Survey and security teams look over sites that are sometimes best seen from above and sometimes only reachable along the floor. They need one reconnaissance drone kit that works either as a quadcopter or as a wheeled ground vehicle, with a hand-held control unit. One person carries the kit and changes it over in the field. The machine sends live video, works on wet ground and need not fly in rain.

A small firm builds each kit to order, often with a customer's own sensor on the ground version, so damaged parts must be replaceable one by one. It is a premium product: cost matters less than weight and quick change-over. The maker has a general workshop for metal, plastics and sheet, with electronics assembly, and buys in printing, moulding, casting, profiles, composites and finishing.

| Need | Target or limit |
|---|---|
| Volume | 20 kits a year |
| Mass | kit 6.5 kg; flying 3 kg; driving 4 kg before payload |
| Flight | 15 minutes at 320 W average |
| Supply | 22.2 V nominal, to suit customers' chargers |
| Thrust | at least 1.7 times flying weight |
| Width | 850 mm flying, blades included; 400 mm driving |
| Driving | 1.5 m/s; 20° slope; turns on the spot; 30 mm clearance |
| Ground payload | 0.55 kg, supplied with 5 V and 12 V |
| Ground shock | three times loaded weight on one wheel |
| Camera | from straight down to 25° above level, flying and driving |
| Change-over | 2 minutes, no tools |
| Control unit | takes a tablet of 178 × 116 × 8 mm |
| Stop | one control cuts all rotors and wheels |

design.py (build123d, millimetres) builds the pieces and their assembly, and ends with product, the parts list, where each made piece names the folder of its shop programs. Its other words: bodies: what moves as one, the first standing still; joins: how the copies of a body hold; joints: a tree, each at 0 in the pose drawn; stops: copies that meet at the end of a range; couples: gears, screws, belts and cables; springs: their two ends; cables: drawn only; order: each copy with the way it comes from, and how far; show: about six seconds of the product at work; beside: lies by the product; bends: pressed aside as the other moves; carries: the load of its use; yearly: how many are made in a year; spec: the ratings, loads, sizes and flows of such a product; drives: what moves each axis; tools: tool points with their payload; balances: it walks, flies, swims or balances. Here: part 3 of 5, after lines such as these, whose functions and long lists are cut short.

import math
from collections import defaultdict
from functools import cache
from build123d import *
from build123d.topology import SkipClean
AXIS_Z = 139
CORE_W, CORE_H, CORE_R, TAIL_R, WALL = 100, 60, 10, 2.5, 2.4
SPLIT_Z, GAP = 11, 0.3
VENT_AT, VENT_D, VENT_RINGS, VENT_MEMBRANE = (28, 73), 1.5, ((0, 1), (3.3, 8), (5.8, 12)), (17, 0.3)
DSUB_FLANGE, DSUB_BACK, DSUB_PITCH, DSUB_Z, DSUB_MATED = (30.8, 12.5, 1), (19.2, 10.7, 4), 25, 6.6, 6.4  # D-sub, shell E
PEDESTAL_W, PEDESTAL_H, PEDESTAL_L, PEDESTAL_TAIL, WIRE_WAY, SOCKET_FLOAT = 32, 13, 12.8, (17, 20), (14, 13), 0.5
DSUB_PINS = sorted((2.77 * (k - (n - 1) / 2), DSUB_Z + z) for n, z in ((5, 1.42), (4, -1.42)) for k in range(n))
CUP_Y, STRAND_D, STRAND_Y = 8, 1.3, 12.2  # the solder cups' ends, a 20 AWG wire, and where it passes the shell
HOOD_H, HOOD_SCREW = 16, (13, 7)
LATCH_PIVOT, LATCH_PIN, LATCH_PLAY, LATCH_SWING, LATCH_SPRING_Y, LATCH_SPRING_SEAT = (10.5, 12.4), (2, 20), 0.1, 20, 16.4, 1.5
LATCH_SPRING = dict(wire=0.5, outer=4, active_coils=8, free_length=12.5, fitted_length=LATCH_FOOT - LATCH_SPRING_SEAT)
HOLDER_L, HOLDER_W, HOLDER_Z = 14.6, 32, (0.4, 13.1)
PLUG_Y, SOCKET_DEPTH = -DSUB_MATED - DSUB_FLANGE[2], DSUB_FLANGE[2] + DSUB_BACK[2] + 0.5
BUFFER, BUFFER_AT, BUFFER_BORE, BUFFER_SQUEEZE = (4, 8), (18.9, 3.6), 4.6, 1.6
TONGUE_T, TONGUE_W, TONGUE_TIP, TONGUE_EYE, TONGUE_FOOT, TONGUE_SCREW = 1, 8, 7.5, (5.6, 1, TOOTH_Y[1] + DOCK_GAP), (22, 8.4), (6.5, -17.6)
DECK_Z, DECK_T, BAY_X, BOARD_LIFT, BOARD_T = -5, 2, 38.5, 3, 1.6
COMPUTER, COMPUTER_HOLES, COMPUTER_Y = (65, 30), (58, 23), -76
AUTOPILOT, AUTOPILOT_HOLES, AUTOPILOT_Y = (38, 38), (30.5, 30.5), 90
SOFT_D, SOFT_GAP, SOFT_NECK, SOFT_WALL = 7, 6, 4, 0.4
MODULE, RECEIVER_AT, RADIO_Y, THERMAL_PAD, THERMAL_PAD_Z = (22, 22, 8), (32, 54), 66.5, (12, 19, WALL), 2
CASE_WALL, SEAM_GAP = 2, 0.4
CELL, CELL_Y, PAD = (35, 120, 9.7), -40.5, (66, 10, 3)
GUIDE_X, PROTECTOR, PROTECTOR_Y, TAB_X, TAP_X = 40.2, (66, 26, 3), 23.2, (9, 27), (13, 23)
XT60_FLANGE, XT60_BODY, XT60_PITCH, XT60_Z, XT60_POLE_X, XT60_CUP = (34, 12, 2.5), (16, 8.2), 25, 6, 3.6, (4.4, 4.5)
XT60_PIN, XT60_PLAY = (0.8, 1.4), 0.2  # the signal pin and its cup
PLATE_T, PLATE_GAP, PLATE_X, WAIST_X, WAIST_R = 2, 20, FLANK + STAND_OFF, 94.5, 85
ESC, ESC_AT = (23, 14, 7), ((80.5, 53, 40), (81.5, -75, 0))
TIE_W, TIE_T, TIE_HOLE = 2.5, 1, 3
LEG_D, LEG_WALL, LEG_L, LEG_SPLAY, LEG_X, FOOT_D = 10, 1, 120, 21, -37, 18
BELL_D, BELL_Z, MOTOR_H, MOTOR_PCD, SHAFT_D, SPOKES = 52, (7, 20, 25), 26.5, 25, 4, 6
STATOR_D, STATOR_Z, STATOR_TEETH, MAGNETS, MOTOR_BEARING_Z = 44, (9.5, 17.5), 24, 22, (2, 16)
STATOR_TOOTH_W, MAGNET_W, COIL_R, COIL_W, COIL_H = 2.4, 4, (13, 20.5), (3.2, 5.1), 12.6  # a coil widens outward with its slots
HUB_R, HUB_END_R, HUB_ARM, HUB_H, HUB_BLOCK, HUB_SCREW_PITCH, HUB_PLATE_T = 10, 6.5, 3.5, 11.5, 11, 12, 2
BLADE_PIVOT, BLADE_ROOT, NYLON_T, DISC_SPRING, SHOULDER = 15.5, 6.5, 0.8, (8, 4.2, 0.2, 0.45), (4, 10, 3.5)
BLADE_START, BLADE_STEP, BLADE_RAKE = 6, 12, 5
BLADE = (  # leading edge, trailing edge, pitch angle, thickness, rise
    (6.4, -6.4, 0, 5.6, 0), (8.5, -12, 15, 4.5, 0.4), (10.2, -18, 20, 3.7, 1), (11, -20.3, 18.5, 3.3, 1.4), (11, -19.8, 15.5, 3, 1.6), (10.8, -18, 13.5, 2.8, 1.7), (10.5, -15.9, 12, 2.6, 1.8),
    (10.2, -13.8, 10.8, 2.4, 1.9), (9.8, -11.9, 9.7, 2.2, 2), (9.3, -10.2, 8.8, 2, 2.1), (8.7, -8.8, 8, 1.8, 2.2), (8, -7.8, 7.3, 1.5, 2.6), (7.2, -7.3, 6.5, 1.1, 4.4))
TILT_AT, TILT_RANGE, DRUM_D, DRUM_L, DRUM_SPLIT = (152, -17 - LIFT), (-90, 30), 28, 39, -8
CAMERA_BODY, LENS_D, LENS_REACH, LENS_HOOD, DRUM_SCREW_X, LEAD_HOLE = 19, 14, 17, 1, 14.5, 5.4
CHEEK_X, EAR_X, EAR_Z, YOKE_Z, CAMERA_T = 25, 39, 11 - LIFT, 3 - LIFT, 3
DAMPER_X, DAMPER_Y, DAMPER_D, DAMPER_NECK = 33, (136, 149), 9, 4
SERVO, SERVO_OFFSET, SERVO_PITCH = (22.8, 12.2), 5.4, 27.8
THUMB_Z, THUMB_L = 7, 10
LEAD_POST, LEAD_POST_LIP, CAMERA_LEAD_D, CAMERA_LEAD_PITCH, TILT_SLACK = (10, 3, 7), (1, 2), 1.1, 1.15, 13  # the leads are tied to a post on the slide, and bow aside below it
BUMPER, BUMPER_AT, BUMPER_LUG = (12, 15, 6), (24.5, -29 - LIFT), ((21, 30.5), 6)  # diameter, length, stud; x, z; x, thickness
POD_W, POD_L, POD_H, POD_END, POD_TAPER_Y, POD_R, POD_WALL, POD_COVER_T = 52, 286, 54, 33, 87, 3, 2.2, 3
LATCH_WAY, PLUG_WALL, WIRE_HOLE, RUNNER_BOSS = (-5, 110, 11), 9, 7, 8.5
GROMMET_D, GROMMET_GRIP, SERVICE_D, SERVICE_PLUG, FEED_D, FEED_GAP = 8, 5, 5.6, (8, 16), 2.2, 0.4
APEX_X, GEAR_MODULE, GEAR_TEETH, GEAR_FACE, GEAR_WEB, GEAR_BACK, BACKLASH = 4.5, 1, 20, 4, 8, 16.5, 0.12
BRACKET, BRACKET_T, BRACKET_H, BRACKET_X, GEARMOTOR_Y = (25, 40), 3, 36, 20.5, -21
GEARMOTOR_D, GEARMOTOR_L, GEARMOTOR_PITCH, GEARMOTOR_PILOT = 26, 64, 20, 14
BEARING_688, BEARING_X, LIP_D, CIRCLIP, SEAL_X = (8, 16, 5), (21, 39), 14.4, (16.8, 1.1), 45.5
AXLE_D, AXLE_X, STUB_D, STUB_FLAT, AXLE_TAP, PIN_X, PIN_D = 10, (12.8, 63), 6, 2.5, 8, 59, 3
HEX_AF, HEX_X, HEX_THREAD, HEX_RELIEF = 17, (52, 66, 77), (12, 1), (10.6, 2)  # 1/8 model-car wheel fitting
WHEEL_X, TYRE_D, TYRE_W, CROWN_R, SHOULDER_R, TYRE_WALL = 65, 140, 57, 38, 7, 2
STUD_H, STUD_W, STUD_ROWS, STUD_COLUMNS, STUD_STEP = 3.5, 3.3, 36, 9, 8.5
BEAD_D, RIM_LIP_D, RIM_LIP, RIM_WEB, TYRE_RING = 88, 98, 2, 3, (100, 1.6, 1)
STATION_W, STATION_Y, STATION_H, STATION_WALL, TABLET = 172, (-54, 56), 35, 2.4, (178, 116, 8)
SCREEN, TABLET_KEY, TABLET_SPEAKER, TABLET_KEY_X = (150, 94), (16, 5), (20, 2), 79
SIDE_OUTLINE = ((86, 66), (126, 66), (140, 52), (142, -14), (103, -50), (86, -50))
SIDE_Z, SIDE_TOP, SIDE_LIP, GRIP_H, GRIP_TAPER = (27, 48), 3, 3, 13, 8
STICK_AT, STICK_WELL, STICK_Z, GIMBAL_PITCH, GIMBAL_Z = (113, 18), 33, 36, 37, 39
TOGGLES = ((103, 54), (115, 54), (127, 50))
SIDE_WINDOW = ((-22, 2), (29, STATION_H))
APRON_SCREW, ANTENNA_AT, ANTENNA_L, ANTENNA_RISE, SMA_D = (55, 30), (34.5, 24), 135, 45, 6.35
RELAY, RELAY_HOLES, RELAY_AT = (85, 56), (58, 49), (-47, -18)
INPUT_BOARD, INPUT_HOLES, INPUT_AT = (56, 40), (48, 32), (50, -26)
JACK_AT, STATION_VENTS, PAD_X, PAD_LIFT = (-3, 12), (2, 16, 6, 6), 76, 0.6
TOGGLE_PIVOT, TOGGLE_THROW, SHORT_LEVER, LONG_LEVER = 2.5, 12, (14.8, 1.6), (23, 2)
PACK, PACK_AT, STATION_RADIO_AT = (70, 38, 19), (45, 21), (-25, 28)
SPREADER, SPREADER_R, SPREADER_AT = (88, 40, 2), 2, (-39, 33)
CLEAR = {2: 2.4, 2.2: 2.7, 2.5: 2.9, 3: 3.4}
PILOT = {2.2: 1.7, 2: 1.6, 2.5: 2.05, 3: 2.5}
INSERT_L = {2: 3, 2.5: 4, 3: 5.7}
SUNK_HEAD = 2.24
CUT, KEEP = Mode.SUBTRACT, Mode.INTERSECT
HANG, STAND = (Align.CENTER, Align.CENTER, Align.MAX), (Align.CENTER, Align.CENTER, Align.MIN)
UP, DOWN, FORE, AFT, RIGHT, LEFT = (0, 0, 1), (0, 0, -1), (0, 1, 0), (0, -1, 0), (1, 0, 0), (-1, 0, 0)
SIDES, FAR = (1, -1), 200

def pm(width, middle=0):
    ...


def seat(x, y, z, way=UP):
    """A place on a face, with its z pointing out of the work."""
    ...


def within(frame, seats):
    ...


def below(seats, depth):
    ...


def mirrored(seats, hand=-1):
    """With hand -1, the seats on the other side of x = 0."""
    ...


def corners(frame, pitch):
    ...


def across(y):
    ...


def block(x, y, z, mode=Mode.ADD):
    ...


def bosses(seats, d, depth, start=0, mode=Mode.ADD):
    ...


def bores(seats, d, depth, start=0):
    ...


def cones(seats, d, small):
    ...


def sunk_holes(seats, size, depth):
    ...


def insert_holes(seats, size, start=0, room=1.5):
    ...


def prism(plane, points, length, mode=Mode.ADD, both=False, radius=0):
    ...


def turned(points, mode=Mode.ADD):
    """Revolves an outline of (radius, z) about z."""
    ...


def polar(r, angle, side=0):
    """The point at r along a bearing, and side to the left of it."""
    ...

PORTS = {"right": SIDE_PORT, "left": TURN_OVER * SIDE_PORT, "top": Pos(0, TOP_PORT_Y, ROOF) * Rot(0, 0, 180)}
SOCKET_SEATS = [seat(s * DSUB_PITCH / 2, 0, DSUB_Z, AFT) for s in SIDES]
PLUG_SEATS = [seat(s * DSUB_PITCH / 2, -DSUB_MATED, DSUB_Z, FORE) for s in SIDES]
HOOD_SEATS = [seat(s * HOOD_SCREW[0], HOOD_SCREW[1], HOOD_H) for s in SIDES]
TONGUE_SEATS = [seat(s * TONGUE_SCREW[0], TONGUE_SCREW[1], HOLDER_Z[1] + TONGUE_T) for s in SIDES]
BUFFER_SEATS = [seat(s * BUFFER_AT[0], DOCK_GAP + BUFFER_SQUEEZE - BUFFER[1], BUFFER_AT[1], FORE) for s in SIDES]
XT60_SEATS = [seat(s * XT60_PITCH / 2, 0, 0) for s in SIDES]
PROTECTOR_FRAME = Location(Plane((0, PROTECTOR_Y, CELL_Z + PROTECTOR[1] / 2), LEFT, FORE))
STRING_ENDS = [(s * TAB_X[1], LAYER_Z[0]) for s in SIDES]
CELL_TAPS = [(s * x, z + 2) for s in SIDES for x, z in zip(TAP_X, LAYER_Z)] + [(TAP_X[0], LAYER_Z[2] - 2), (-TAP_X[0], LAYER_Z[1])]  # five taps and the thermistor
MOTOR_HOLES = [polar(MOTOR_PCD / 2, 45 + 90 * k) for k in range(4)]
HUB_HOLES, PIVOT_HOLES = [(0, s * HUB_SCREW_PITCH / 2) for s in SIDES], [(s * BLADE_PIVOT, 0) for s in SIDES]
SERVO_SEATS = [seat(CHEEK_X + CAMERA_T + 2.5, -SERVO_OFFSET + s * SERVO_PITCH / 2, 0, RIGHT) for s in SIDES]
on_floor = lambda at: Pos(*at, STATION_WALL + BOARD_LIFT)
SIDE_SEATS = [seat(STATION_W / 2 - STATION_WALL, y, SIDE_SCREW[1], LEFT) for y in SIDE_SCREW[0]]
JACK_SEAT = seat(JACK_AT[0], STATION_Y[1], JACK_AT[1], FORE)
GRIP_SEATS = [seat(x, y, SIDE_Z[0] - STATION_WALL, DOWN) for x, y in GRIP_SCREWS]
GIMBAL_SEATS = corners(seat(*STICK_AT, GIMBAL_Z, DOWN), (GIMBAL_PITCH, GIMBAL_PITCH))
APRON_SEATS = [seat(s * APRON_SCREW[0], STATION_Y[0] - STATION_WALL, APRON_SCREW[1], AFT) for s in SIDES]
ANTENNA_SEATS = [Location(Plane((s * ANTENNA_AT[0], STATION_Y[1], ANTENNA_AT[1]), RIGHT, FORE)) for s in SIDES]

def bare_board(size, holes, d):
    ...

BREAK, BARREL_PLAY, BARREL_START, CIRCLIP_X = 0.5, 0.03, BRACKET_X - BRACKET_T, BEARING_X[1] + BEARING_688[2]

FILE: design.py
def make_wheel_hexagon():
    """Along z: the 17 mm hexagon of 1/8 model-car wheels, with M12 x 1 for the nut"""
    start, shoulder, end = HEX_X
    r, relief = HEX_THREAD[0] / 2, HEX_RELIEF[0] / 2
    with BuildPart() as part:
        with BuildSketch(Plane.XY.offset(start)):
            RegularPolygon(HEX_AF / 2, 6, major_radius=False, rotation=30)
        extrude(amount=shoulder - start)
        turned([(0, shoulder), (relief, shoulder), (relief, shoulder + HEX_RELIEF[1]), (r, shoulder + HEX_RELIEF[1]), (r, end - 0.8), (r - 0.8, end), (0, end)])
        bores([seat(0, 0, start, DOWN)], AXLE_D, AXLE_X[1] - start + 1)
        cones([seat(0, 0, start, DOWN)], AXLE_D + 2 * BREAK, AXLE_D)
        bores([seat(HEX_AF / 2, 0, PIN_X, RIGHT)], PIN_D, HEX_AF)
    return part.part


# ---------------------------------------------------------------- ground station


def make_station_housing():
    with BuildPart() as part:
        block(pm(STATION_W), STATION_Y, (0, STATION_H))
        chamfer(part.edges().filter_by(Axis.X).group_by(Axis.Z)[0], 1.5)
        block(pm(STATION_W - 2 * STATION_WALL), (STATION_Y[0] + STATION_WALL, STATION_Y[1] - STATION_WALL), (STATION_WALL, FAR), CUT)
        bores(SIDE_SEATS + mirrored(SIDE_SEATS), CLEAR[3], STATION_WALL)
        block(pm(2 * FAR), *SIDE_WINDOW, CUT)
        bosses(APRON_SEATS, 8, 7.7, STATION_WALL)
        insert_holes(APRON_SEATS, 3, STATION_WALL, 2)
        bores([JACK_SEAT], 8.3, STATION_WALL)
        wide, long, pitch, count = STATION_VENTS  # air comes in under the relay computer, and leaves by the far wall
        for plane in (Plane((*RELAY_AT, 0), RIGHT, UP), Plane((RELAY_AT[0] - 14, STATION_Y[1], STATION_H / 2 + 2), RIGHT, AFT)):
            with BuildSketch(plane) as vents:
                with GridLocations(pitch, 0, count, 1):
                    SlotOverall(long, wide, rotation=90)
            extrude(vents.sketch, STATION_WALL, mode=CUT)
        bores(ANTENNA_SEATS, SMA_D + 0.3, STATION_WALL)
        for at, pitch in ((RELAY_AT, RELAY_HOLES), (INPUT_AT, INPUT_HOLES)):
            bosses(corners(on_floor(at), pitch), 5.5, BOARD_LIFT)
            bores(corners(on_floor(at), pitch), PILOT[2.2], BOARD_LIFT + STATION_WALL)
        block(pm(PACK[0] + 4, PACK_AT[0]), pm(PACK[1] + 4, PACK_AT[1]), (1, 8))
        block(pm(PACK[0] + 0.6, PACK_AT[0]), pm(PACK[1] + 0.6, PACK_AT[1]), (STATION_WALL, 9), CUT)
    return part.part


TRAY_Z = STATION_H + STATION_WALL
TABLET_Z, PAD_Z = TRAY_Z + PAD_LIFT, TRAY_Z + PAD_LIFT - 2 / 3 * PAD[2]


def make_tablet_tray():
    """It slides the tablet's ends into the side pieces' grooves, against whose lips two pads press it; two thumb screws free it, to charge the tablet."""
    with BuildPart() as part:
        block(pm(STATION_W - 2 * GAP), pm(TABLET[1] + 4), (STATION_H, TRAY_Z + 4))
        fillet(part.edges().filter_by(Axis.Z), 2)
        block(pm(TABLET[0] + 2 * GAP), pm(TABLET[1] + 2 * GAP), (TRAY_Z, FAR), CUT)
        for s in SIDES:
            block(pm(PAD[1] + 2 * GAP, s * PAD_X), pm(PAD[0] + 2 * GAP), (PAD_Z, FAR), CUT)
        block(pm(2 * APRON_SCREW[0] + 14), (STATION_Y[0] - STATION_WALL, STATION_Y[0]), (APRON_SCREW[1] - 5, STATION_H))
        bores(APRON_SEATS, CLEAR[3], STATION_WALL)
    return part.part


def side_outline(inset=0):
    with BuildSketch() as outline:
        Polygon(*SIDE_OUTLINE[::-1], align=None)
        if inset:
            offset(amount=-inset, kind=Kind.INTERSECTION)
        fillet([v for v in outline.vertices() if v.X > STATION_W / 2 + inset + 1], max(7 - inset, 2))
    return outline.sketch


@cache
def make_right_side():
    (low, top), groove = SIDE_Z, TABLET[0] / 2 + GAP
    with BuildPart() as part:
        extrude(Pos(0, 0, low) * side_outline(), top - low)
        chamfer([e for e in part.edges().group_by(Axis.Z)[-1] if e.center().X > STATION_W / 2 + 1], 1.5)
        extrude(Pos(0, 0, low) * side_outline(STATION_WALL), top - low - SIDE_TOP, mode=CUT)
        block((STATION_W / 2 - SIDE_LIP, STATION_W / 2), (SIDE_OUTLINE[-1][1] + 2, SIDE_OUTLINE[0][1] - 2), (TABLET_Z + TABLET[2], top))
        block((STATION_W / 2, groove + CASE_WALL), (SIDE_OUTLINE[-1][1], SIDE_OUTLINE[0][1]), (TRAY_Z - CASE_WALL, top - SIDE_TOP))
        prism(Plane.XY.offset(top - 0.6), [(STATION_W / 2 + 15, -FAR), (STATION_W / 2 + 16, -FAR), (STATION_W / 2 + 16, 0), (STATION_W / 2 + 15, 0)], 1, CUT)
        bores([seat(*STICK_AT, top)], STICK_WELL, SIDE_TOP)
        cones([seat(*STICK_AT, top)], STICK_WELL + 3, STICK_WELL)
        bores([seat(x, y, top) for x, y in TOGGLES], 6.2, SIDE_TOP)
        bosses(GIMBAL_SEATS, 5.5, top - SIDE_TOP - GIMBAL_Z - 2, 2)
        bores(GIMBAL_SEATS, PILOT[2.2], 5.5, 2)
        bosses(GRIP_SEATS, 8, top - low - SIDE_TOP, STATION_WALL)
        insert_holes(GRIP_SEATS, 3, STATION_WALL)
        bosses(below(SIDE_SEATS, STATION_WALL), 8, INSERT_L[3] + 0.3)
        insert_holes(SIDE_SEATS, 3, STATION_WALL)
        block((0, STATION_W / 2 + STATION_WALL), *SIDE_WINDOW, CUT)
        block((0, groove), (-FAR, TABLET[1] / 2 + GAP), (TRAY_Z, TABLET_Z + TABLET[2]), CUT)  # the lip covers 6 mm of the tablet
    return part.part


def make_left_side():
    with BuildPart() as part:
        add(make_right_side().mirror(Plane.YZ))
    return part.part


@cache
def make_right_grip():
    top = SIDE_Z[0]
    with BuildPart() as room:
        loft([Pos(0, 0, top) * side_outline(STATION_WALL), Pos(0, 0, top - GRIP_H + 2) * side_outline(GRIP_TAPER + 2)])
        bosses(GRIP_SEATS, 9.4, GRIP_H + STATION_WALL, -GRIP_H, CUT)
    with BuildPart() as part:
        loft([Pos(0, 0, top) * side_outline(), Pos(0, 0, top - GRIP_H) * side_outline(GRIP_TAPER)])
        add(room.part, mode=CUT)
        bores(GRIP_SEATS, CLEAR[3], STATION_WALL)
        bores(GRIP_SEATS, 6.4, GRIP_H, -GRIP_H)
    return part.part


def make_left_grip():
    with BuildPart() as part:
        add(make_right_grip().mirror(Plane.YZ))
    return part.part


def make_heat_spreader():
    """The station's radio lies on it, on heat-conducting tape, and it spreads the radio's heat over the housing's floor"""
    with BuildPart() as part:
        with BuildSketch():
            RectangleRounded(*SPREADER[:2], SPREADER_R)
        extrude(amount=SPREADER[2])
    return part.part


def make_input_board():
    return bare_board(INPUT_BOARD, corners(Location(), INPUT_HOLES), CLEAR[2.2])


# ---------------------------------------------------------------- standard parts


def ring(outer, inner, height):
    with BuildPart() as part:
        with BuildSketch():
            Circle(outer / 2)
            Circle(inner / 2, mode=CUT)
        extrude(amount=height)
    return part.part


def hexagon(flats, z, height, mode=Mode.ADD):
    with BuildSketch(Plane.XY.offset(z)) as outline:
        RegularPolygon(flats / 2, 6, major_radius=False)
    extrude(outline.sketch, height, mode=mode)


def shank(d, length):
    return [(0, -length), (0.38 * d, -length), (d / 2, 0.12 * d - length)]


def button_screw(d, length):
    """ISO 7380"""
    with BuildPart() as part:
        turned([*shank(d, length), (d / 2, 0), (0.95 * d, 0), (0.95 * d, 0.08 * d), (0.86 * d, 0.24 * d), (0.66 * d, 0.43 * d), (0.42 * d, 0.55 * d), (0, 0.55 * d)])
        hexagon(2 * d / 3, 0.2 * d, d, CUT)
    return part.part


def flanged_screw(d, length, flange, rim):
    """ISO 7380-2"""
    with BuildPart() as part:
        add(button_screw(d, length))
        turned([(d / 2, 0), (flange / 2, 0), (flange / 2, rim), (d / 2, rim)])
    return part.part


def sunk_screw(d, length):
    """ISO 10642"""
    with BuildPart() as part:
        turned([*shank(d, length), (d / 2, -(SUNK_HEAD - 1) * d / 2), (SUNK_HEAD * d / 2, 0), (0, 0)])
        hexagon(0.64 * d, -0.44 * d, d, CUT)
    return part.part


def pan_screw(d, length, head, high, pointed=False):
    """ISO 7045, or with a point a thread-forming screw"""
    with BuildPart() as part:
        turned([*([(0, -length), (0.1 * d, -length), (d / 2, 0.8 * d - length)] if pointed else shank(d, length)), (d / 2, 0), (head / 2, 0), (head / 2, 0.5 * high), (0.32 * head, high), (0, high)])
        for wide, long in ((0.2 * d, d), (d, 0.2 * d)):
            block(pm(wide), pm(long), (0.45 * high, high), CUT)
    return part.part


def nut(d, flats, high, collar=0):
    with BuildPart() as part:
        hexagon(flats, 0, high)
        if collar:
            turned([(0, high), (0.47 * flats, high), (0.4 * flats, high + collar), (0, high + collar)])
        bores([seat(0, 0, high + collar)], d, high + collar)
    return part.part


def insert(d):
    with BuildPart() as part:
        turned([(d / 2, 0), (d / 2 + 0.5, 0), (d / 2 + 0.5, -INSERT_L[d]), (d / 2, -INSERT_L[d])])
    return part.part


def dowel(d, length):
    with BuildPart() as part:
        Cylinder(d / 2, length, align=STAND)
        chamfer(part.edges().filter_by(GeomType.CIRCLE), d / 10)
    return part.part


def spring_pin(d, length):
    """ISO 8752, as fitted"""
    with BuildPart() as part:
        add(dowel(d, length))
        bores([seat(0, 0, length)], 0.6 * d, length)
        block((0, d), pm(0.1 * d), (0, length), CUT)
    return part.part


def make_set_screw():
    with BuildPart() as part:
        turned([*shank(3, 4), (1.5, 0), (0, 0)])
        hexagon(1.5, -1.56, 2, CUT)
    return part.part


def make_shoulder_screw():
    d, length, thread = SHOULDER
    with BuildPart() as part:
        turned([*shank(3, length + thread), (1.5, -length), (d / 2 - 0.02, -length), (d / 2 - 0.02, 0), (3.75, 0), (3.75, 1.3), (3, 2), (0, 2)])
        hexagon(2.5, 0.4, 2, CUT)
    return part.part


def make_thumb_screw():
    with BuildPart() as part:
        turned([*shank(3, THUMB_L), (1.5, 0), (4, 0), (4, 2.5), (0, 2.5)])
        bores([seat(*polar(4.2, 20 * k), 2.5) for k in range(18)], 0.8, 2.5)
    return part.part


def make_disc_spring():
    """DIN 2093 C 8, at its free height."""
    outer, inner, thick, high = DISC_SPRING
    with BuildPart() as part:
        turned([(outer / 2, 0), (outer / 2, thick), (inner / 2, high), (inner / 2, high - thick)])
    return part.part


def make_circlip():
    """A ring of flat wire without lugs, for the DIN 472 groove of a 16 mm bore; closed to go in, it leaves 12.8 clear."""
    with BuildPart() as part:
        add(ring(CIRCLIP[0], 13.6, 1))
        block((0, FAR), pm(4), (0, 1), CUT)
    return part.part


def make_shaft_seal():
    """At its free sizes: 0.2 over the bore, and the lip 0.5 under the axle."""
    with BuildPart() as part:
        turned([(8.1, 0), (8.1, 4), (5.6, 4), (4.75, 1.2), (4.75, 0.6), (6, 0.6), (6.4, 3), (7, 3), (7, 0)])
    return part.part


def make_flanged_bush():
    with BuildPart() as part:
        turned([(2.02, 0.75), (4.75, 0.75), (4.75, 0), (2.75, 0), (2.75, -6), (2.02, -6)])
    return part.part


def make_damper():
    gap, r = EAR_Z - YOKE_Z, DAMPER_NECK / 2
    half = [(0.8, CAMERA_T + 1.2), (r + 0.2, CAMERA_T + 1.2), (r + 0.9, CAMERA_T), (r, CAMERA_T), (r, 0), (r + 1.3, 0), (DAMPER_D / 2, -2.5)]
    with BuildPart() as part:
        turned(half + [(x, -gap - z) for x, z in half[::-1]])
    return part.part


def make_dock_buffer():
    """Free, it is 8 long."""
    d, free = BUFFER
    length = free - BUFFER_SQUEEZE + GAP
    with BuildPart() as part:
        Cylinder(d / 2 * math.sqrt(free / length), length, align=STAND)
    return part.part


def make_bumper():
    d, length, stud = BUMPER
    with BuildPart() as part:
        turned([*shank(3, stud), (1.5, 0), (d / 2, 0), (d / 2, length), (0, length)])
        fillet(part.edges().group_by(Axis.Z)[-1], 2)
    return part.part


def make_soft_mount():
    """A hollow ball with a barbed neck at each end; z = 0 is the deck's underside."""
    r, ball = SOFT_NECK / 2, [(SOFT_NECK / 2 + 0.6, 0), (SOFT_D / 2, SOFT_GAP / 3), (SOFT_D / 2, 2 * SOFT_GAP / 3), (SOFT_NECK / 2 + 0.6, SOFT_GAP)]
    barb = lambda z, way: [(r, z), (r + 0.6, z), (r, z + way * 1.2), (r - 1, z + way * 1.2)]
    with BuildPart() as part:
        turned([*barb(-DECK_T, -1)[::-1], (r, 0), *ball, (r, SOFT_GAP), *barb(SOFT_GAP + BOARD_T, 1), (r - 1, SOFT_GAP - SOFT_WALL),
                *[(x - SOFT_WALL, min(max(z, SOFT_WALL), SOFT_GAP - SOFT_WALL)) for x, z in ball[::-1]], (r - 1, SOFT_WALL)])
    return part.part


def make_vent_membrane():
    """Lies under the roof's vents: air passes, splashes don't"""
    with BuildPart() as part:
        Cylinder(VENT_MEMBRANE[0] / 2, VENT_MEMBRANE[1], align=STAND)
    return part.part


def make_port_seal():
    """Fills the way by which a socket's wires enter the core, and stays soft, so that the socket floats"""
    with BuildPart() as part:
        block(pm(WIRE_WAY[0] - 0.04), (SOCKET_DEPTH + 0.02, WIRE_WAY[1] - 0.02), (-WALL, 0))
        block(pm(2 * DSUB_PINS[-1][0] + STRAND_D), (STRAND_Y - STRAND_D / 2, FAR), pm(FAR), CUT)
    return part.part


def make_grommet():
    """Its long neck grips the lead, and is squeezed by a fifth in the wall."""
    t, r, bore = POD_WALL + 0.3, GROMMET_D / 2, SERVICE_D / 2 - 0.3
    with BuildPart() as part:
        turned([(bore, 1.5), (r + 0.6, 1.5), (r + 1.5, 0), (r, 0), (r, -t), (r + 1.2, -t), (r - 0.3, -t - GROMMET_GRIP), (bore, -t - GROMMET_GRIP)])
    return part.part


def make_potting():
    """Fills the way by which the plug's wires enter a pod"""
    with BuildPart() as part:
        with BuildSketch():
            Circle(WIRE_HOLE / 2 - 0.02)
            SlotOverall(2 * FEED_D + FEED_GAP, FEED_D, mode=CUT)
        extrude(amount=-PLUG_WALL)
    return part.part


def make_service_plug():
    d, length = SERVICE_PLUG
    with BuildPart() as part:
        turned([(0, 0), (SERVICE_D / 2 + 0.3, 0), (d / 2, 4), (d / 2, length), (0, length)])
        bores([seat(*polar(1.9, a), length) for a in (20, 160, 240, 300)], 1, 6)
    return part.part


def make_foot():
    with BuildPart() as part:
        Sphere(FOOT_D / 2)
        turned([(0, 0), (7.5, 0), (6.5, 14), (0, 14)])
        bores([seat(0, 0, 14)], LEG_D + 0.05, 14)
    return part.part


def cable_tie(width, low, high):
    x = width / 2
    with BuildPart() as part:
        block(pm(2 * (x + TIE_T)), pm(TIE_W), (low - TIE_T, high + TIE_T))
        block(pm(2 * x), pm(FAR), (low, high), CUT)
        block((-x - 2.5, -x + 2), pm(4.5), (high, high + 3.4))
    return part.part


def make_cable_tie():
    return cable_tie(ESC[0], -ESC[2], PLATE_T)


def make_lead_tie():
    return cable_tie(LEAD_POST[0], -CAMERA_LEAD_D, LEAD_POST[1])


# ---------------------------------------------------------------- bought units


def slab(size, radius=1):
    with BuildPart() as part:
        with BuildSketch():
            RectangleRounded(*size[:2], radius)
        extrude(amount=size[2])
    return part.part


def fitted_board(size, holes, d, parts, shift=0):
    """A bought board; parts are (x, y, length, width, height)."""
    with BuildPart() as part:
        add(Pos(shift, 0) * slab((*size, BOARD_T), 3))
        bores(corners(Pos(0, 0, BOARD_T), holes), d, BOARD_T)
        for x, y, length, width, height in parts:
            block(pm(length, x), pm(width, y), (BOARD_T, BOARD_T + height))
    return part.part


def make_computer():
    return fitted_board(COMPUTER, COMPUTER_HOLES, 2.75, [(-5, 0, 15, 15, 1.6), (12, 1, 12, 12, 1.8), (0, 11.5, 51, 5, 8.5), (-20, -11.5, 11, 7, 3.3), (9, -12, 8, 6, 2.8), (21, -12, 8, 6, 2.8), (-25, 2, 12, 11, 1.5)])


def make_autopilot():
    return fitted_board(AUTOPILOT, AUTOPILOT_HOLES, SOFT_NECK, [(0, 0, 14, 14, 1.6), (0, -16, 20, 5, 4.3), (0, 16, 20, 5, 4.3), (16, 0, 5, 16, 4.3), (-15.5, 0, 7, 9, 3.2)])


def make_relay_computer():
    return fitted_board(RELAY, RELAY_HOLES, 2.75, [(-3, 3, 15, 15, 6), (0, 24.5, 51, 5, 8.5), (43, -18, 19, 16, 13.5), (44, 1, 17, 13.5, 15.5), (44, 19, 17, 13.5, 15.5), (0, -22.5, 15, 11, 6.5), (-21, -25, 8, 6, 3)], 10)


def make_satellite_receiver():
    with BuildPart() as part:
        add(slab((*MODULE[:2], 4)))
        add(Pos(0, 0, 4) * slab((18, 18, MODULE[2] - 4), 2))
    return part.part


def make_radio():
    with BuildPart() as part:
        add(slab(MODULE))
        with Locations((0, 0, MODULE[2])), GridLocations(3.4, 0, 6, 1):
            Box(1.8, FAR, 3, align=HANG, mode=CUT)
    return part.part


def make_protection_board():
    """The cells' leads pass through it, and are soldered on its face; fuse, charging switches and monitor stand clear of every joint."""
    width, height, parts = PROTECTOR
    holes = lambda spots: within(PROTECTOR_FRAME.inverse(), [seat(x, PROTECTOR_Y + BOARD_T, z, FORE) for x, z in spots])
    with BuildPart() as part:
        add(slab((width, height, BOARD_T)))
        with Locations((0, height / 2 - 4, BOARD_T)):
            Box(12, 6, parts / 2, align=STAND)
        for x in pm(width - 27):
            block(pm(6, x), (1 - height / 2, 0), (BOARD_T, BOARD_T + parts))
        bores(holes(STRING_ENDS), 3.8, BOARD_T)
        bores(holes(CELL_TAPS), 1.2, BOARD_T)
    return part.part


def make_speed_controller():
    with BuildPart() as part:
        Box(*ESC, align=HANG)
        fillet(part.edges().filter_by(Axis.Y), 1)
    return part.part


def dsub(male):
    """D-sub, shell E, in a port's frame, mated."""
    face, way = (-DSUB_MATED, -1) if male else (0, 1)

    def shell(y, width, height, length, mode=Mode.ADD):
        foot = width / 2 - height * math.tan(math.radians(10))
        prism(across(y), [(-foot, DSUB_Z - height / 2), (foot, DSUB_Z - height / 2), (width / 2, DSUB_Z + height / 2), (-width / 2, DSUB_Z + height / 2)], length, mode, radius=2.2)

    with BuildPart() as part:
        block(pm(DSUB_FLANGE[0]), (face, face + way * DSUB_FLANGE[2]), pm(DSUB_FLANGE[1], DSUB_Z))
        block(pm(DSUB_BACK[0]), (face, face + way * (DSUB_FLANGE[2] + DSUB_BACK[2])), pm(DSUB_BACK[1], DSUB_Z))
        bosses([seat(x, face + way * CUP_Y, z, (0, way, 0)) for x, z in DSUB_PINS], 1.6, 3.2)
        bores(PLUG_SEATS if male else SOCKET_SEATS, 3.1, DSUB_FLANGE[2])
        if male:
            shell(-0.4, 18.4, 9.2, DSUB_MATED - 0.4)
            shell(0, 17.4, 8.3, DSUB_MATED, CUT)
            bosses([seat(x, -1.4, z, FORE) for x, z in DSUB_PINS], 1, DSUB_MATED - 1.4)
        else:
            shell(0, 17, 7.9, DSUB_MATED)
            bores([seat(x, -DSUB_MATED, z, AFT) for x, z in DSUB_PINS], 1.2, DSUB_MATED - 1)
    return part.part


def xt60(shrouded):
    """Panel XT60I, from its flange's face, with its solder cups."""
    back, poles = 13 if shrouded else 8, lambda z: [seat(s * XT60_POLE_X, 0, z) for s in SIDES]
    with BuildPart() as part:
        add(Pos(0, 0, -XT60_FLANGE[2]) * slab(XT60_FLANGE, 2))
        block(pm(XT60_BODY[0]), pm(XT60_BODY[1]), (-back, 0))
        bosses(poles(-back), *XT60_CUP)
        bosses([seat(0, 0, -back)], XT60_PIN[1], XT60_CUP[1])
        if shrouded:
            block(pm(14), pm(6.6), (-7.5 + SEAM_GAP, 0), CUT)
            bosses(poles(-1), 3.5, 7)
            bosses([seat(0, 0, -1)], XT60_PIN[0], 7)
        else:
            block(pm(13.6), pm(6.2), (0, 7.5))
            bores(poles(7.5), 3.7, 7)
            bores([seat(0, 0, 7.5)], XT60_PIN[0] + 0.2, 7)
        sunk_holes(XT60_SEATS, 2.5, XT60_FLANGE[2])
    return part.part


def make_lead_plug():
    """XT60 on a lead, lying on z = 0."""
    with BuildPart() as part:
        block(pm(16), pm(16), (0, 8))
        chamfer(part.edges().filter_by(Axis.X).group_by(Axis.Y)[-1], 2.4)
        bores([seat(8, s * 3.6, 4, RIGHT) for s in SIDES], 4.4, 7)
    return part.part


def make_motor_stator():
    """Base, bearing tube and laminations."""
    low, high = STATOR_Z
    with BuildPart() as part:
        turned([(4.5, 0), (16, 0), (16, 4.5), (7, 4.5), (7, 20), (4.5, 20), (4.5, MOTOR_BEARING_Z[1]), (3.6, MOTOR_BEARING_Z[1]), (3.6, MOTOR_BEARING_Z[0] + 4), (4.5, MOTOR_BEARING_Z[0] + 4)])
        with BuildSketch(Plane.XY.offset(low)):
            Circle(STATOR_D / 2)
            Circle(STATOR_D / 2 - 1.2, mode=CUT)
            with PolarLocations(STATOR_D / 2, STATOR_TEETH, 180 / STATOR_TEETH):
                Rectangle(4, 1.2, mode=CUT)
            with PolarLocations(16.5, STATOR_TEETH):
                Rectangle(9.6, STATOR_TOOTH_W)
            Circle(12.5)
            Circle(6, mode=CUT)
        extrude(amount=high - low)
        bores([seat(x, y, 4.5) for x, y in MOTOR_HOLES], 3, 4.5)
    return part.part


def make_motor_winding():
    (root, tip), (narrow, wide) = COIL_R, COIL_W
    with BuildPart() as coil:
        with BuildSketch(Plane.YZ.offset(root)):
            with Locations((0, sum(STATOR_Z) / 2)):
                SlotOverall(COIL_H, wide + 0.2, rotation=90)
                Rectangle(STATOR_TOOTH_W, STATOR_Z[1] - STATOR_Z[0], mode=CUT)
        extrude(amount=tip - root)
        with BuildSketch():
            Polygon((root, -narrow / 2), (tip, -wide / 2), (tip, wide / 2), (root, narrow / 2), align=None)
        extrude(amount=MOTOR_H, mode=KEEP)
    with BuildPart() as part:
        add(Pos(0, 0, 6.4) * ring(30, 25.6, 1.6))
        with PolarLocations(0, STATOR_TEETH):
            add(coil.part)
    return part.part


def make_motor_bell():
    """The spoked top with its shaft."""
    _, low, top = BELL_Z
    r = BELL_D / 2
    with BuildPart() as part:
        turned([(0, 0.6), (3.2, 0.6), (3.2, 1.2), (2.6, 1.2), (2.6, MOTOR_BEARING_Z[0]), (SHAFT_D / 2, MOTOR_BEARING_Z[0]), (SHAFT_D / 2, low), (2.7, low), (2.7, low + 1.5), (10, low + 1.5), (12, top - 2),
                (r - 2, top - 3.4), (r - 2, low), (r, low), (r, top - 2.4), (r - 1, top - 1.4), (10, top), (9.5, MOTOR_H), (SHAFT_D / 2 - 0.01, MOTOR_H), (SHAFT_D / 2 - 0.01, MOTOR_H + 4), (0, MOTOR_H + 4)])
        with BuildSketch(Plane.XY.offset(low)) as windows:
            Circle(r - 3.2)
            Circle(11, mode=CUT)
            with PolarLocations(r / 2, SPOKES):
                Rectangle(r, 6, mode=CUT)
            fillet(windows.vertices(), 2.4)
        extrude(amount=MOTOR_H, mode=CUT)
        bores([seat(x, y, MOTOR_H) for x, y in HUB_HOLES], 3, 5)
    return part.part


def make_magnet_ring():
    low, high, _ = BELL_Z
    with BuildPart() as part:
        turned([(BELL_D / 2 - 1.5, low), (BELL_D / 2, low), (BELL_D / 2, high), (BELL_D / 2 - 1.5, high)])
        with Locations((0, 0, sum(STATOR_Z) / 2)), PolarLocations(STATOR_D / 2 + 1.6, MAGNETS):
            Box(2.4, MAGNET_W, 9)
    return part.part


def blade(hand):
    """A folding blade about its pivot; hand 1 turns anticlockwise, seen from above."""
    sections = []
    for k, (lead, trail, pitch, thick, rise) in enumerate(BLADE):
        x = BLADE_START + k * BLADE_STEP
        slope, camber = math.tan(math.radians(pitch)), 0.035 * (lead - trail) * min(pitch / 7, 1)

        def spot(t, side):
            y = lead + (trail - lead) * t
            half = 5 * thick * (0.2969 * t ** 0.5 - 0.126 * t - 0.3516 * t ** 2 + 0.2843 * t ** 3 - 0.1036 * t ** 4) + 0.25 * t
            return x, hand * y, BLADE_ROOT / 2 + rise + slope * y + 4 * camber * t * (1 - t) + side * half

        chord = (1, 0.75, 0.5, 0.25, 0.08, 0.015)
        skin = [spot(t, 1) for t in chord] + [spot(0, 0)] + [spot(t, -1) for t in chord[::-1]]
        steps = [0, 2.5, 5, 7.5, 9.3, 10.2, 10.7]
        sections.append(Face(Wire([Edge.make_spline(skin, parameters=steps + [2 * steps[-1] - s for s in steps[-2::-1]]), Edge.make_line(skin[-1], skin[0])])))
    with BuildPart() as part:
        loft(sections)
        prism(Plane.XY, [(x - BLADE_RAKE, hand * (lead + 1)), (x + 1, hand * (lead + 1)), (x + 1, hand * trail)], FAR, CUT)
        Cylinder(HUB_END_R, BLADE_ROOT, align=STAND)
        block((0, BLADE_START + 1), pm(2 * HUB_END_R + 1), (0, BLADE_ROOT))
        bores([seat(0, 0, BLADE_ROOT)], SHOULDER[0] + 0.05, BLADE_ROOT)
    return part.part


def make_camera():
    with BuildPart() as part:
        block(pm(CAMERA_BODY), (DRUM_SPLIT, 2), pm(CAMERA_BODY))
        bosses([seat(0, LENS_REACH, 0, FORE)], LENS_D, LENS_REACH)
        cones([seat(0, LENS_REACH, 0, FORE)], LENS_D - 2, LENS_D - 5)
    return part.part

def make_servo():
    """Micro servo, about its shaft."""
    tabs = CHEEK_X + CAMERA_T
    with BuildPart() as part:
        block((tabs - 3.5, tabs + 19), pm(SERVO[0], -SERVO_OFFSET), pm(SERVO[1]))
        block((tabs, tabs + 2.5), pm(32.3, -SERVO_OFFSET), pm(SERVO[1]))
        bosses([seat(tabs, 0, 0, RIGHT)], 11.6, 7.5)
        bores([seat(tabs - 7.5, 0, 0, LEFT)], 5, 4)
        bores(SERVO_SEATS, 2.4, 2.5)
    return part.part


def make_servo_horn():
    with BuildPart() as part:
        block((DRUM_L / 2 - 2.5, DRUM_L / 2), (-6.5, 3.5), pm(7))
        bosses([seat(CHEEK_X + CAMERA_T - 3.6, 0, 0, RIGHT)], 4.9, 5.5)
    return part.part


def make_gearmotor():
    """Planetary gearbox with two ball bearings on its shaft, motor and encoder, behind the face at z = 0."""
    r, pilot, bore = GEARMOTOR_D / 2, GEARMOTOR_PILOT / 2 - 0.02, STUB_D / 2 + 0.03
    with BuildPart() as part:
        turned([(bore, BRACKET_T), (pilot, BRACKET_T), (pilot, 0), (r, 0), (r, -25), (r - 0.8, -25), (r - 0.8, -56), (4, -56), (4, -57.5), (r - 1, -57.5), (r - 1, -59),
                (7, -59), (7, -GEARMOTOR_L), (0, -GEARMOTOR_L), (0, -10), (bore, -10)])
        bores([seat(s * GEARMOTOR_PITCH / 2, 0, 0) for s in SIDES], 3, 5)
    return part.part


def make_gearmotor_shaft():
    """The pinion's D-bore takes the torque, and the end of the flat its thrust."""
    r, tip = STUB_D / 2 - 0.01, -GEARMOTOR_Y - GEAR_WEB
    with BuildPart() as part:
        turned([(0, -9.95), (r, -9.95), (r, tip - GAP), (r - GAP, tip), (0, tip)])
        block((STUB_FLAT, FAR), pm(FAR), (-GEARMOTOR_Y - GEAR_BACK, FAR), CUT)
    return part.part


def mitre_gear(bore, flat):
    """About its apex, with its back toward +z and a tooth toward +x."""
    cone, pressure, c = GEAR_MODULE * GEAR_TEETH / math.sqrt(2), math.radians(20), math.sqrt(0.5)
    involute = lambda a: math.tan(a) - a
    half = lambda h: (cone + h) * ((math.pi * GEAR_MODULE / 2 - BACKLASH) / 2 / cone + involute(pressure) - involute(math.acos(min(cone * math.cos(pressure) / (cone + h), 1))))
    spot = lambda scale, h, side=0: (scale * (cone + h) * c, scale * side * half(h), scale * (cone - h) * c)
    small, root, ends = 1 - GEAR_FACE / cone, -1.25 * GEAR_MODULE, []
    for scale in (1, small):
        flanks = [[spot(scale, h * GEAR_MODULE, side) for h in (-0.8, 0.1, 0.95)] for side in SIDES]
        feet = [spot(scale, root - 0.5, side) for side in SIDES]
        chain = [flanks[0][0], *feet, flanks[1][0]]
        ends.append(Face(Wire([*(Edge.make_three_point_arc(*f) for f in flanks), Edge.make_line(flanks[0][2], flanks[1][2]), *(Edge.make_line(a, b) for a, b in zip(chain, chain[1:]))])))
    with BuildPart() as tooth:
        loft(ends, ruled=True)
    with BuildPart() as part:
        turned([(0, GEAR_WEB), (5.6, GEAR_WEB), spot(small - 0.02, root)[::2], spot(1.02, root)[::2], (8, 12), (6.5, 12), (6.5, GEAR_BACK - 0.5), (5, GEAR_BACK - 0.5), (5, GEAR_BACK), (0, GEAR_BACK)])
        with PolarLocations(0, GEAR_TEETH):
            add(tooth.part)
        with BuildSketch():
            Circle(bore / 2)
            with Locations((flat + bore / 2, 0)):
                Rectangle(bore, bore, mode=CUT)
        extrude(amount=GEAR_BACK, mode=CUT)
    return part.part


PINION_SCREW_Z = 14


def make_axle_gear():
    return mitre_gear(STUB_D, STUB_FLAT + 0.02)


def make_motor_pinion():
    with BuildPart() as part:
        add(make_axle_gear())
        bores([seat(6.5, 0, PINION_SCREW_Z, RIGHT)], 3, 6)
    return part.part


def carcass_section(inset):
    """A tyre's section, (radius, width): a round crown between two walls."""
    with BuildSketch(Plane.XZ) as section:
        with Locations((TYRE_D / 2 - STUD_H - CROWN_R, 0)):
            Circle(CROWN_R - inset)
        with Locations((BEAD_D / 2, 0)):
            Rectangle(FAR, TYRE_W - 2 * inset, align=(Align.MIN, Align.CENTER), mode=KEEP)
        fillet(section.vertices().filter_by_position(Axis.X, RIM_LIP_D / 2, TYRE_D / 2 - 2 * STUD_H - inset), SHOULDER_R - inset)
    return section.sketch


def make_tyre():
    with BuildPart() as stud:
        with BuildSketch(Plane.YZ.offset(CROWN_R - 1.2)):
            Rectangle(STUD_W + 0.5, STUD_W + 0.5, rotation=45)
        extrude(amount=STUD_H + 1.2, taper=9)
    centre, columns = Pos(TYRE_D / 2 - STUD_H - CROWN_R, 0, 0), [k - STUD_COLUMNS // 2 for k in range(STUD_COLUMNS)]
    with BuildPart() as part:
        revolve(carcass_section(0), Axis.Z)
        revolve(carcass_section(TYRE_WALL), Axis.Z, mode=CUT)
        (d, wide, high), half = TYRE_RING, TYRE_W / 2
        for s in SIDES:
            turned([(d / 2 - 0.5, s * (half - 1)), (d / 2 + wide, s * (half - 1.4)), (d / 2 + wide - 0.6, s * (half + high)), (d / 2, s * (half + high))])
    studs = [Rot(0, 0, (row + column % 2 / 2 + 0.25) * 360 / STUD_ROWS) * centre * Rot(0, STUD_STEP * column, 0) * stud.part for row in range(STUD_ROWS) for column in columns]
    with SkipClean():
        return part.part.fuse(*studs)


def make_tyre_foam():
    with BuildPart() as part:
        revolve(carcass_section(TYRE_WALL + GAP), Axis.Z)
    return part.part


def make_rim():
    r, half, web = BEAD_D / 2, TYRE_W / 2, HEX_X[1] - WHEEL_X
    with BuildPart() as part:
        turned([(6.1, web), (6.1, web + RIM_WEB), (14, web + RIM_WEB), (r - 1.6, 18), (r - 1.6, half + RIM_LIP), (RIM_LIP_D / 2, half + RIM_LIP), (RIM_LIP_D / 2, half), (r, half), (r, -half), (RIM_LIP_D / 2, -half),
                (RIM_LIP_D / 2, -half - RIM_LIP), (r - 1.6, -half - RIM_LIP), (r - 1.6, 14), (13, web - 1), (13, web - 10), (6.1, web - 10)])
        with BuildSketch(Plane.XY.offset(web)):
            RegularPolygon(HEX_AF / 2 + 0.05, 6, major_radius=False, rotation=30)
        extrude(amount=-10, mode=CUT)
        with BuildSketch(Plane.XY.offset(-5)) as windows:
            Circle(r - 4)
            Circle(17, mode=CUT)
            with PolarLocations(r / 2, 10):
                Rectangle(r, 4.5, mode=CUT)
            fillet(windows.vertices(), 2)
        extrude(amount=half, mode=CUT)
    return part.part


def make_tablet():
    with BuildPart() as part:
        add(slab(TABLET, 7))
        chamfer(part.edges().filter_by(Axis.Z, reverse=True), 0.7)
        with BuildSketch(Plane.XY.offset(TABLET[2])):
            Rectangle(*SCREEN)
            for x, size in zip(pm(2 * TABLET_KEY_X), (TABLET_KEY, TABLET_SPEAKER)):
                with Locations((x, 0)):
                    SlotOverall(*size, rotation=90)
        extrude(amount=-0.2, mode=CUT)
    return part.part


def make_gimbal():
    """About the stick's pivot."""
    flange = GIMBAL_Z - STICK_Z
    with BuildPart() as part:
        block(pm(30), pm(30), (-13, flange))
        add(Pos(0, 0, flange) * slab((GIMBAL_PITCH + 6, GIMBAL_PITCH + 6, 2), 3))
        turned([(0, flange), (STICK_WELL / 2 - 0.2, flange), (STICK_WELL / 2 - 0.2, SIDE_Z[1] - STICK_Z - 1.5), (14.5, SIDE_Z[1] - STICK_Z - 1.5), (12, flange + 2), (0, flange + 2)])
        Sphere(10.1, mode=CUT)
        bores(corners(Pos(0, 0, flange + 2), (GIMBAL_PITCH, GIMBAL_PITCH)), CLEAR[2.2], 2)
    return part.part


def make_stick():
    with BuildPart() as part:
        Sphere(10)
        turned([(0, 0), (2, 0), (2, 19), (3.8, 20), (3.8, 29), (3, 30), (0, 30)])
    return part.part


def make_toggle_switch():
    throw = math.radians(TOGGLE_THROW)
    mouth = lambda up: 1.2 / math.cos(throw) + up * math.tan(throw)
    with BuildPart() as part:
        block(pm(13), pm(8), (-13, -3))
        block(pm(10), pm(0.8), (-18, -13))
        turned([(0, -3), (3, -3), (3, 5), (0, 5)])
        prism(Plane.XZ, [(s * mouth(up), TOGGLE_PIVOT + up) for s, up in ((1, 0), (1, 3), (-1, 3), (-1, 0))], 1.25, CUT, both=True)
        with Locations((0, 0, TOGGLE_PIVOT)):
            Sphere(1.95, mode=CUT)
    return part.part


def toggle_lever(length, tip):
    with BuildPart() as part:
        turned([(0, TOGGLE_PIVOT), (1.2, TOGGLE_PIVOT), (1.2, 5.6), (tip, length - 1.3), (tip - 0.6, length - 0.3), (0, length)])
        with Locations((0, 0, TOGGLE_PIVOT)):
            Sphere(1.9)
    return part.part


def make_charging_socket():
    """Panel socket 5.5 x 2.1, from the wall's outer face."""
    with BuildPart() as part:
        turned([(0, -13), (3.25, -13), (3.25, -8), (4, -8), (4, 0), (5, 0), (5, 2), (2.85, 2), (2.85, -8), (1, -8), (1, 1), (0, 1)])
    return part.part


def make_antenna_socket():
    """SMA bulkhead jack, from the wall's outer face."""
    with BuildPart() as part:
        turned([(0, 9), (SMA_D / 2, 9), (SMA_D / 2, -STATION_WALL), (2, -STATION_WALL), (2, -10), (0, -10)])
        hexagon(8, -STATION_WALL - 2, 2)
    return part.part


def make_antenna():
    with BuildPart() as part:
        turned([(SMA_D / 2, 3), (5, 3), (5, 20), (0, 20), (0, 9), (SMA_D / 2, 9)])
        with Locations((0, 0, 20)):
            Sphere(5.2)
        with Locations(Pos(0, 0, 20) * Rot(ANTENNA_RISE, 0, 0)):
            Cone(4, 2.8, ANTENNA_L, align=STAND)
    return part.part


# ---------------------------------------------------------------- assembly

HOME = Location()
places, bodies, joins, joints, stops, couples, drives, springs, bends, cables = defaultdict(list), defaultdict(list), [], [], [], [], [], [], [], []
bodies["core"] = []


def point(frame, at=(0, 0, 0)):
    return [round(v, 3) for v in (frame * Pos(*at)).position]


def heading(frame, way=UP):
    return [round(v, 5) for v in ((frame * Pos(*way)).position - frame.position)]


class Bench:
    """A place where copies are put together in order; it records where each lies, what it moves with and what it is joined to."""

    def __init__(self, label, frame, body):
        self.label, self.frame, self.body, self.steps, self.copies = label, frame, body, [], []

    def place(self, name, spot=HOME, body=None, to=None, how=None):
        places[name].append(self.frame * spot)
        copy = f"{name}-{len(places[name])}"
        bodies[body or self.body].append(copy)
        self.copies.append(copy)
        if to:
            joins.append([copy, to, how])
        return copy

    def step(self, copies, way, travel=60, **more):
        self.steps.append({"put": copies, **({"from": way, "travel": travel} if self.steps and not more.keys() & {"in_place", "path"} else {}), **more})

    def put(self, name, spot=HOME, way=UP, travel=60, body=None, to=None, how=None, **more):
        """One copy, which comes from way in its own frame."""
        copy = self.place(name, spot, body, to, how)
        self.step([copy], heading(self.frame * spot, way), travel, **more)
        return copy

    def each(self, name, spots, way=UP, travel=40, to=None, how=None):
        """Screws and the like: those that come the same way go in in one step."""
        ways = defaultdict(list)
        for spot in spots:
            ways[tuple(heading(self.frame * spot, way))].append(self.place(name, spot, None, to, how))
        for way, copies in ways.items():
            self.step(copies, list(way), travel)
        return sum(ways.values(), [])

    def inserts(self, host, size, seats, start=0):
        self.each(f"Insert M{size}", below(seats, start), to=host, how="press")

    def unit(self, parts, spot, way=UP, travel=60):
        """The parts of one bought unit, as (name, body, place in the unit)."""
        copies = [self.place(name, spot * at, body) for name, body, at in parts]
        self.step(copies, heading(self.frame * spot, way), travel)
        return copies

    def aside(self, label, spot=HOME, body=None):
        return Bench(label, self.frame * spot, body or self.body)

    def along(self, body, spot=HOME):
        """Goes on at this bench, with copies that move with another body."""
        other = self.aside(self.label if body == self.body else body, spot, body)
        other.steps = self.steps
        return other

    def take(self, other, way=UP, travel=60, **more):
        self.steps.append({"group": other.label, "steps": other.steps})
        self.steps.append({"put": ["@" + other.label], **({} if "path" in more else {"from": heading(other.frame, way), "travel": travel}), **more})
        self.copies += other.copies

    def joint(self, name, kind, moves, at, axis, on=None, spot=HOME, **more):
        joints.append({"name": name, "type": kind, "on": on or self.body, "moves": moves, "at": point(self.frame * spot, at), "axis": heading(self.frame * spot, axis), **more})

    def spring(self, copy, body, sizes):
        spot = places[copy.rpartition("-")[0]][-1]
        springs.append({"copy": copy, "from": [self.body, point(spot)], "to": [body, point(spot, (0, 0, sizes["fitted_length"]))]})


SUNK, SOCKET_SCREW, BOARD_SCREW = "Countersunk screw ", "Tapping screw 2.2x8", "Tapping screw 2.2x6.5"
SHELL_SCREW, RUNNER_SCREW = SUNK + "M2.5x6", SUNK + "M3x12"
LOCKED = "glue"  # medium thread-locker; the fixed screws of rails, runners, motors, cradles, legs and cartridges, and the camera's pivot, have it too, unlisted
CORE = Pos(0, 0, AXIS_Z)
line = Bench("robot", CORE, "core")
hoods = {}


def fit_socket(bench, host, side):
    """Its wires are pushed through the shell, and get their plugs, on the bench."""
    at = PORTS[side]
    bench.inserts(host, 2, within(at, HOOD_SEATS), HOOD_H - PEDESTAL_H)
    bench.put("Port socket", at, AFT)
    bench.each(SOCKET_SCREW, within(at, SOCKET_SEATS))
    bench.put("Port seal", at, to=host, how="glue", in_place="poured")
    fit_latch(bench, host, side)


def fit_latch(bench, host, side):
    at, name = PORTS[side], f"{side} latch"
    bench.spring(bench.put("Latch spring", at * Pos(0, LATCH_SPRING_Y, LATCH_SPRING_SEAT)), name, LATCH_SPRING)
    rocker = bench.aside(name, at)
    latch = rocker.put("Latch", body=name)
    rocker.put("Latch pin", seat(-LATCH_PIN[1] / 2, *LATCH_PIVOT, RIGHT))
    bench.take(rocker)
    cover = hoods[side] = bench.put("Top hood" if side == "top" else "Side hood", at)
    bench.each(SUNK + "M2x6", within(at, HOOD_SEATS))
    bench.joint(name, "hinge", name, (0, *LATCH_PIVOT), LEFT, spot=at, range=[0, LATCH_SWING])
    stops.extend([{"joint": name, "at": 0, "between": [latch, cover]}, {"joint": name, "at": LATCH_SWING, "between": [latch, host]}])


def fit_plug(bench, at):
    """A module's plug, with the tongue that the port's latch holds."""
    holder = bench.aside(f"{bench.label} plug", at)
    host = holder.put("Plug holder")
    holder.inserts(host, 2, TONGUE_SEATS, TONGUE_T)
    holder.put("Latch tongue", Pos(0, 0, HOLDER_Z[1]))
    holder.each("Pan screw M2x4", TONGUE_SEATS)
    holder.put("Port plug", way=FORE)
    buffers = holder.each("Dock buffer", BUFFER_SEATS, to=host, how="glue")
    bench.take(holder, FORE, 90)
    bench.each("Button screw M3x20", within(at, PLUG_SEATS), travel=90)
    return host, buffers
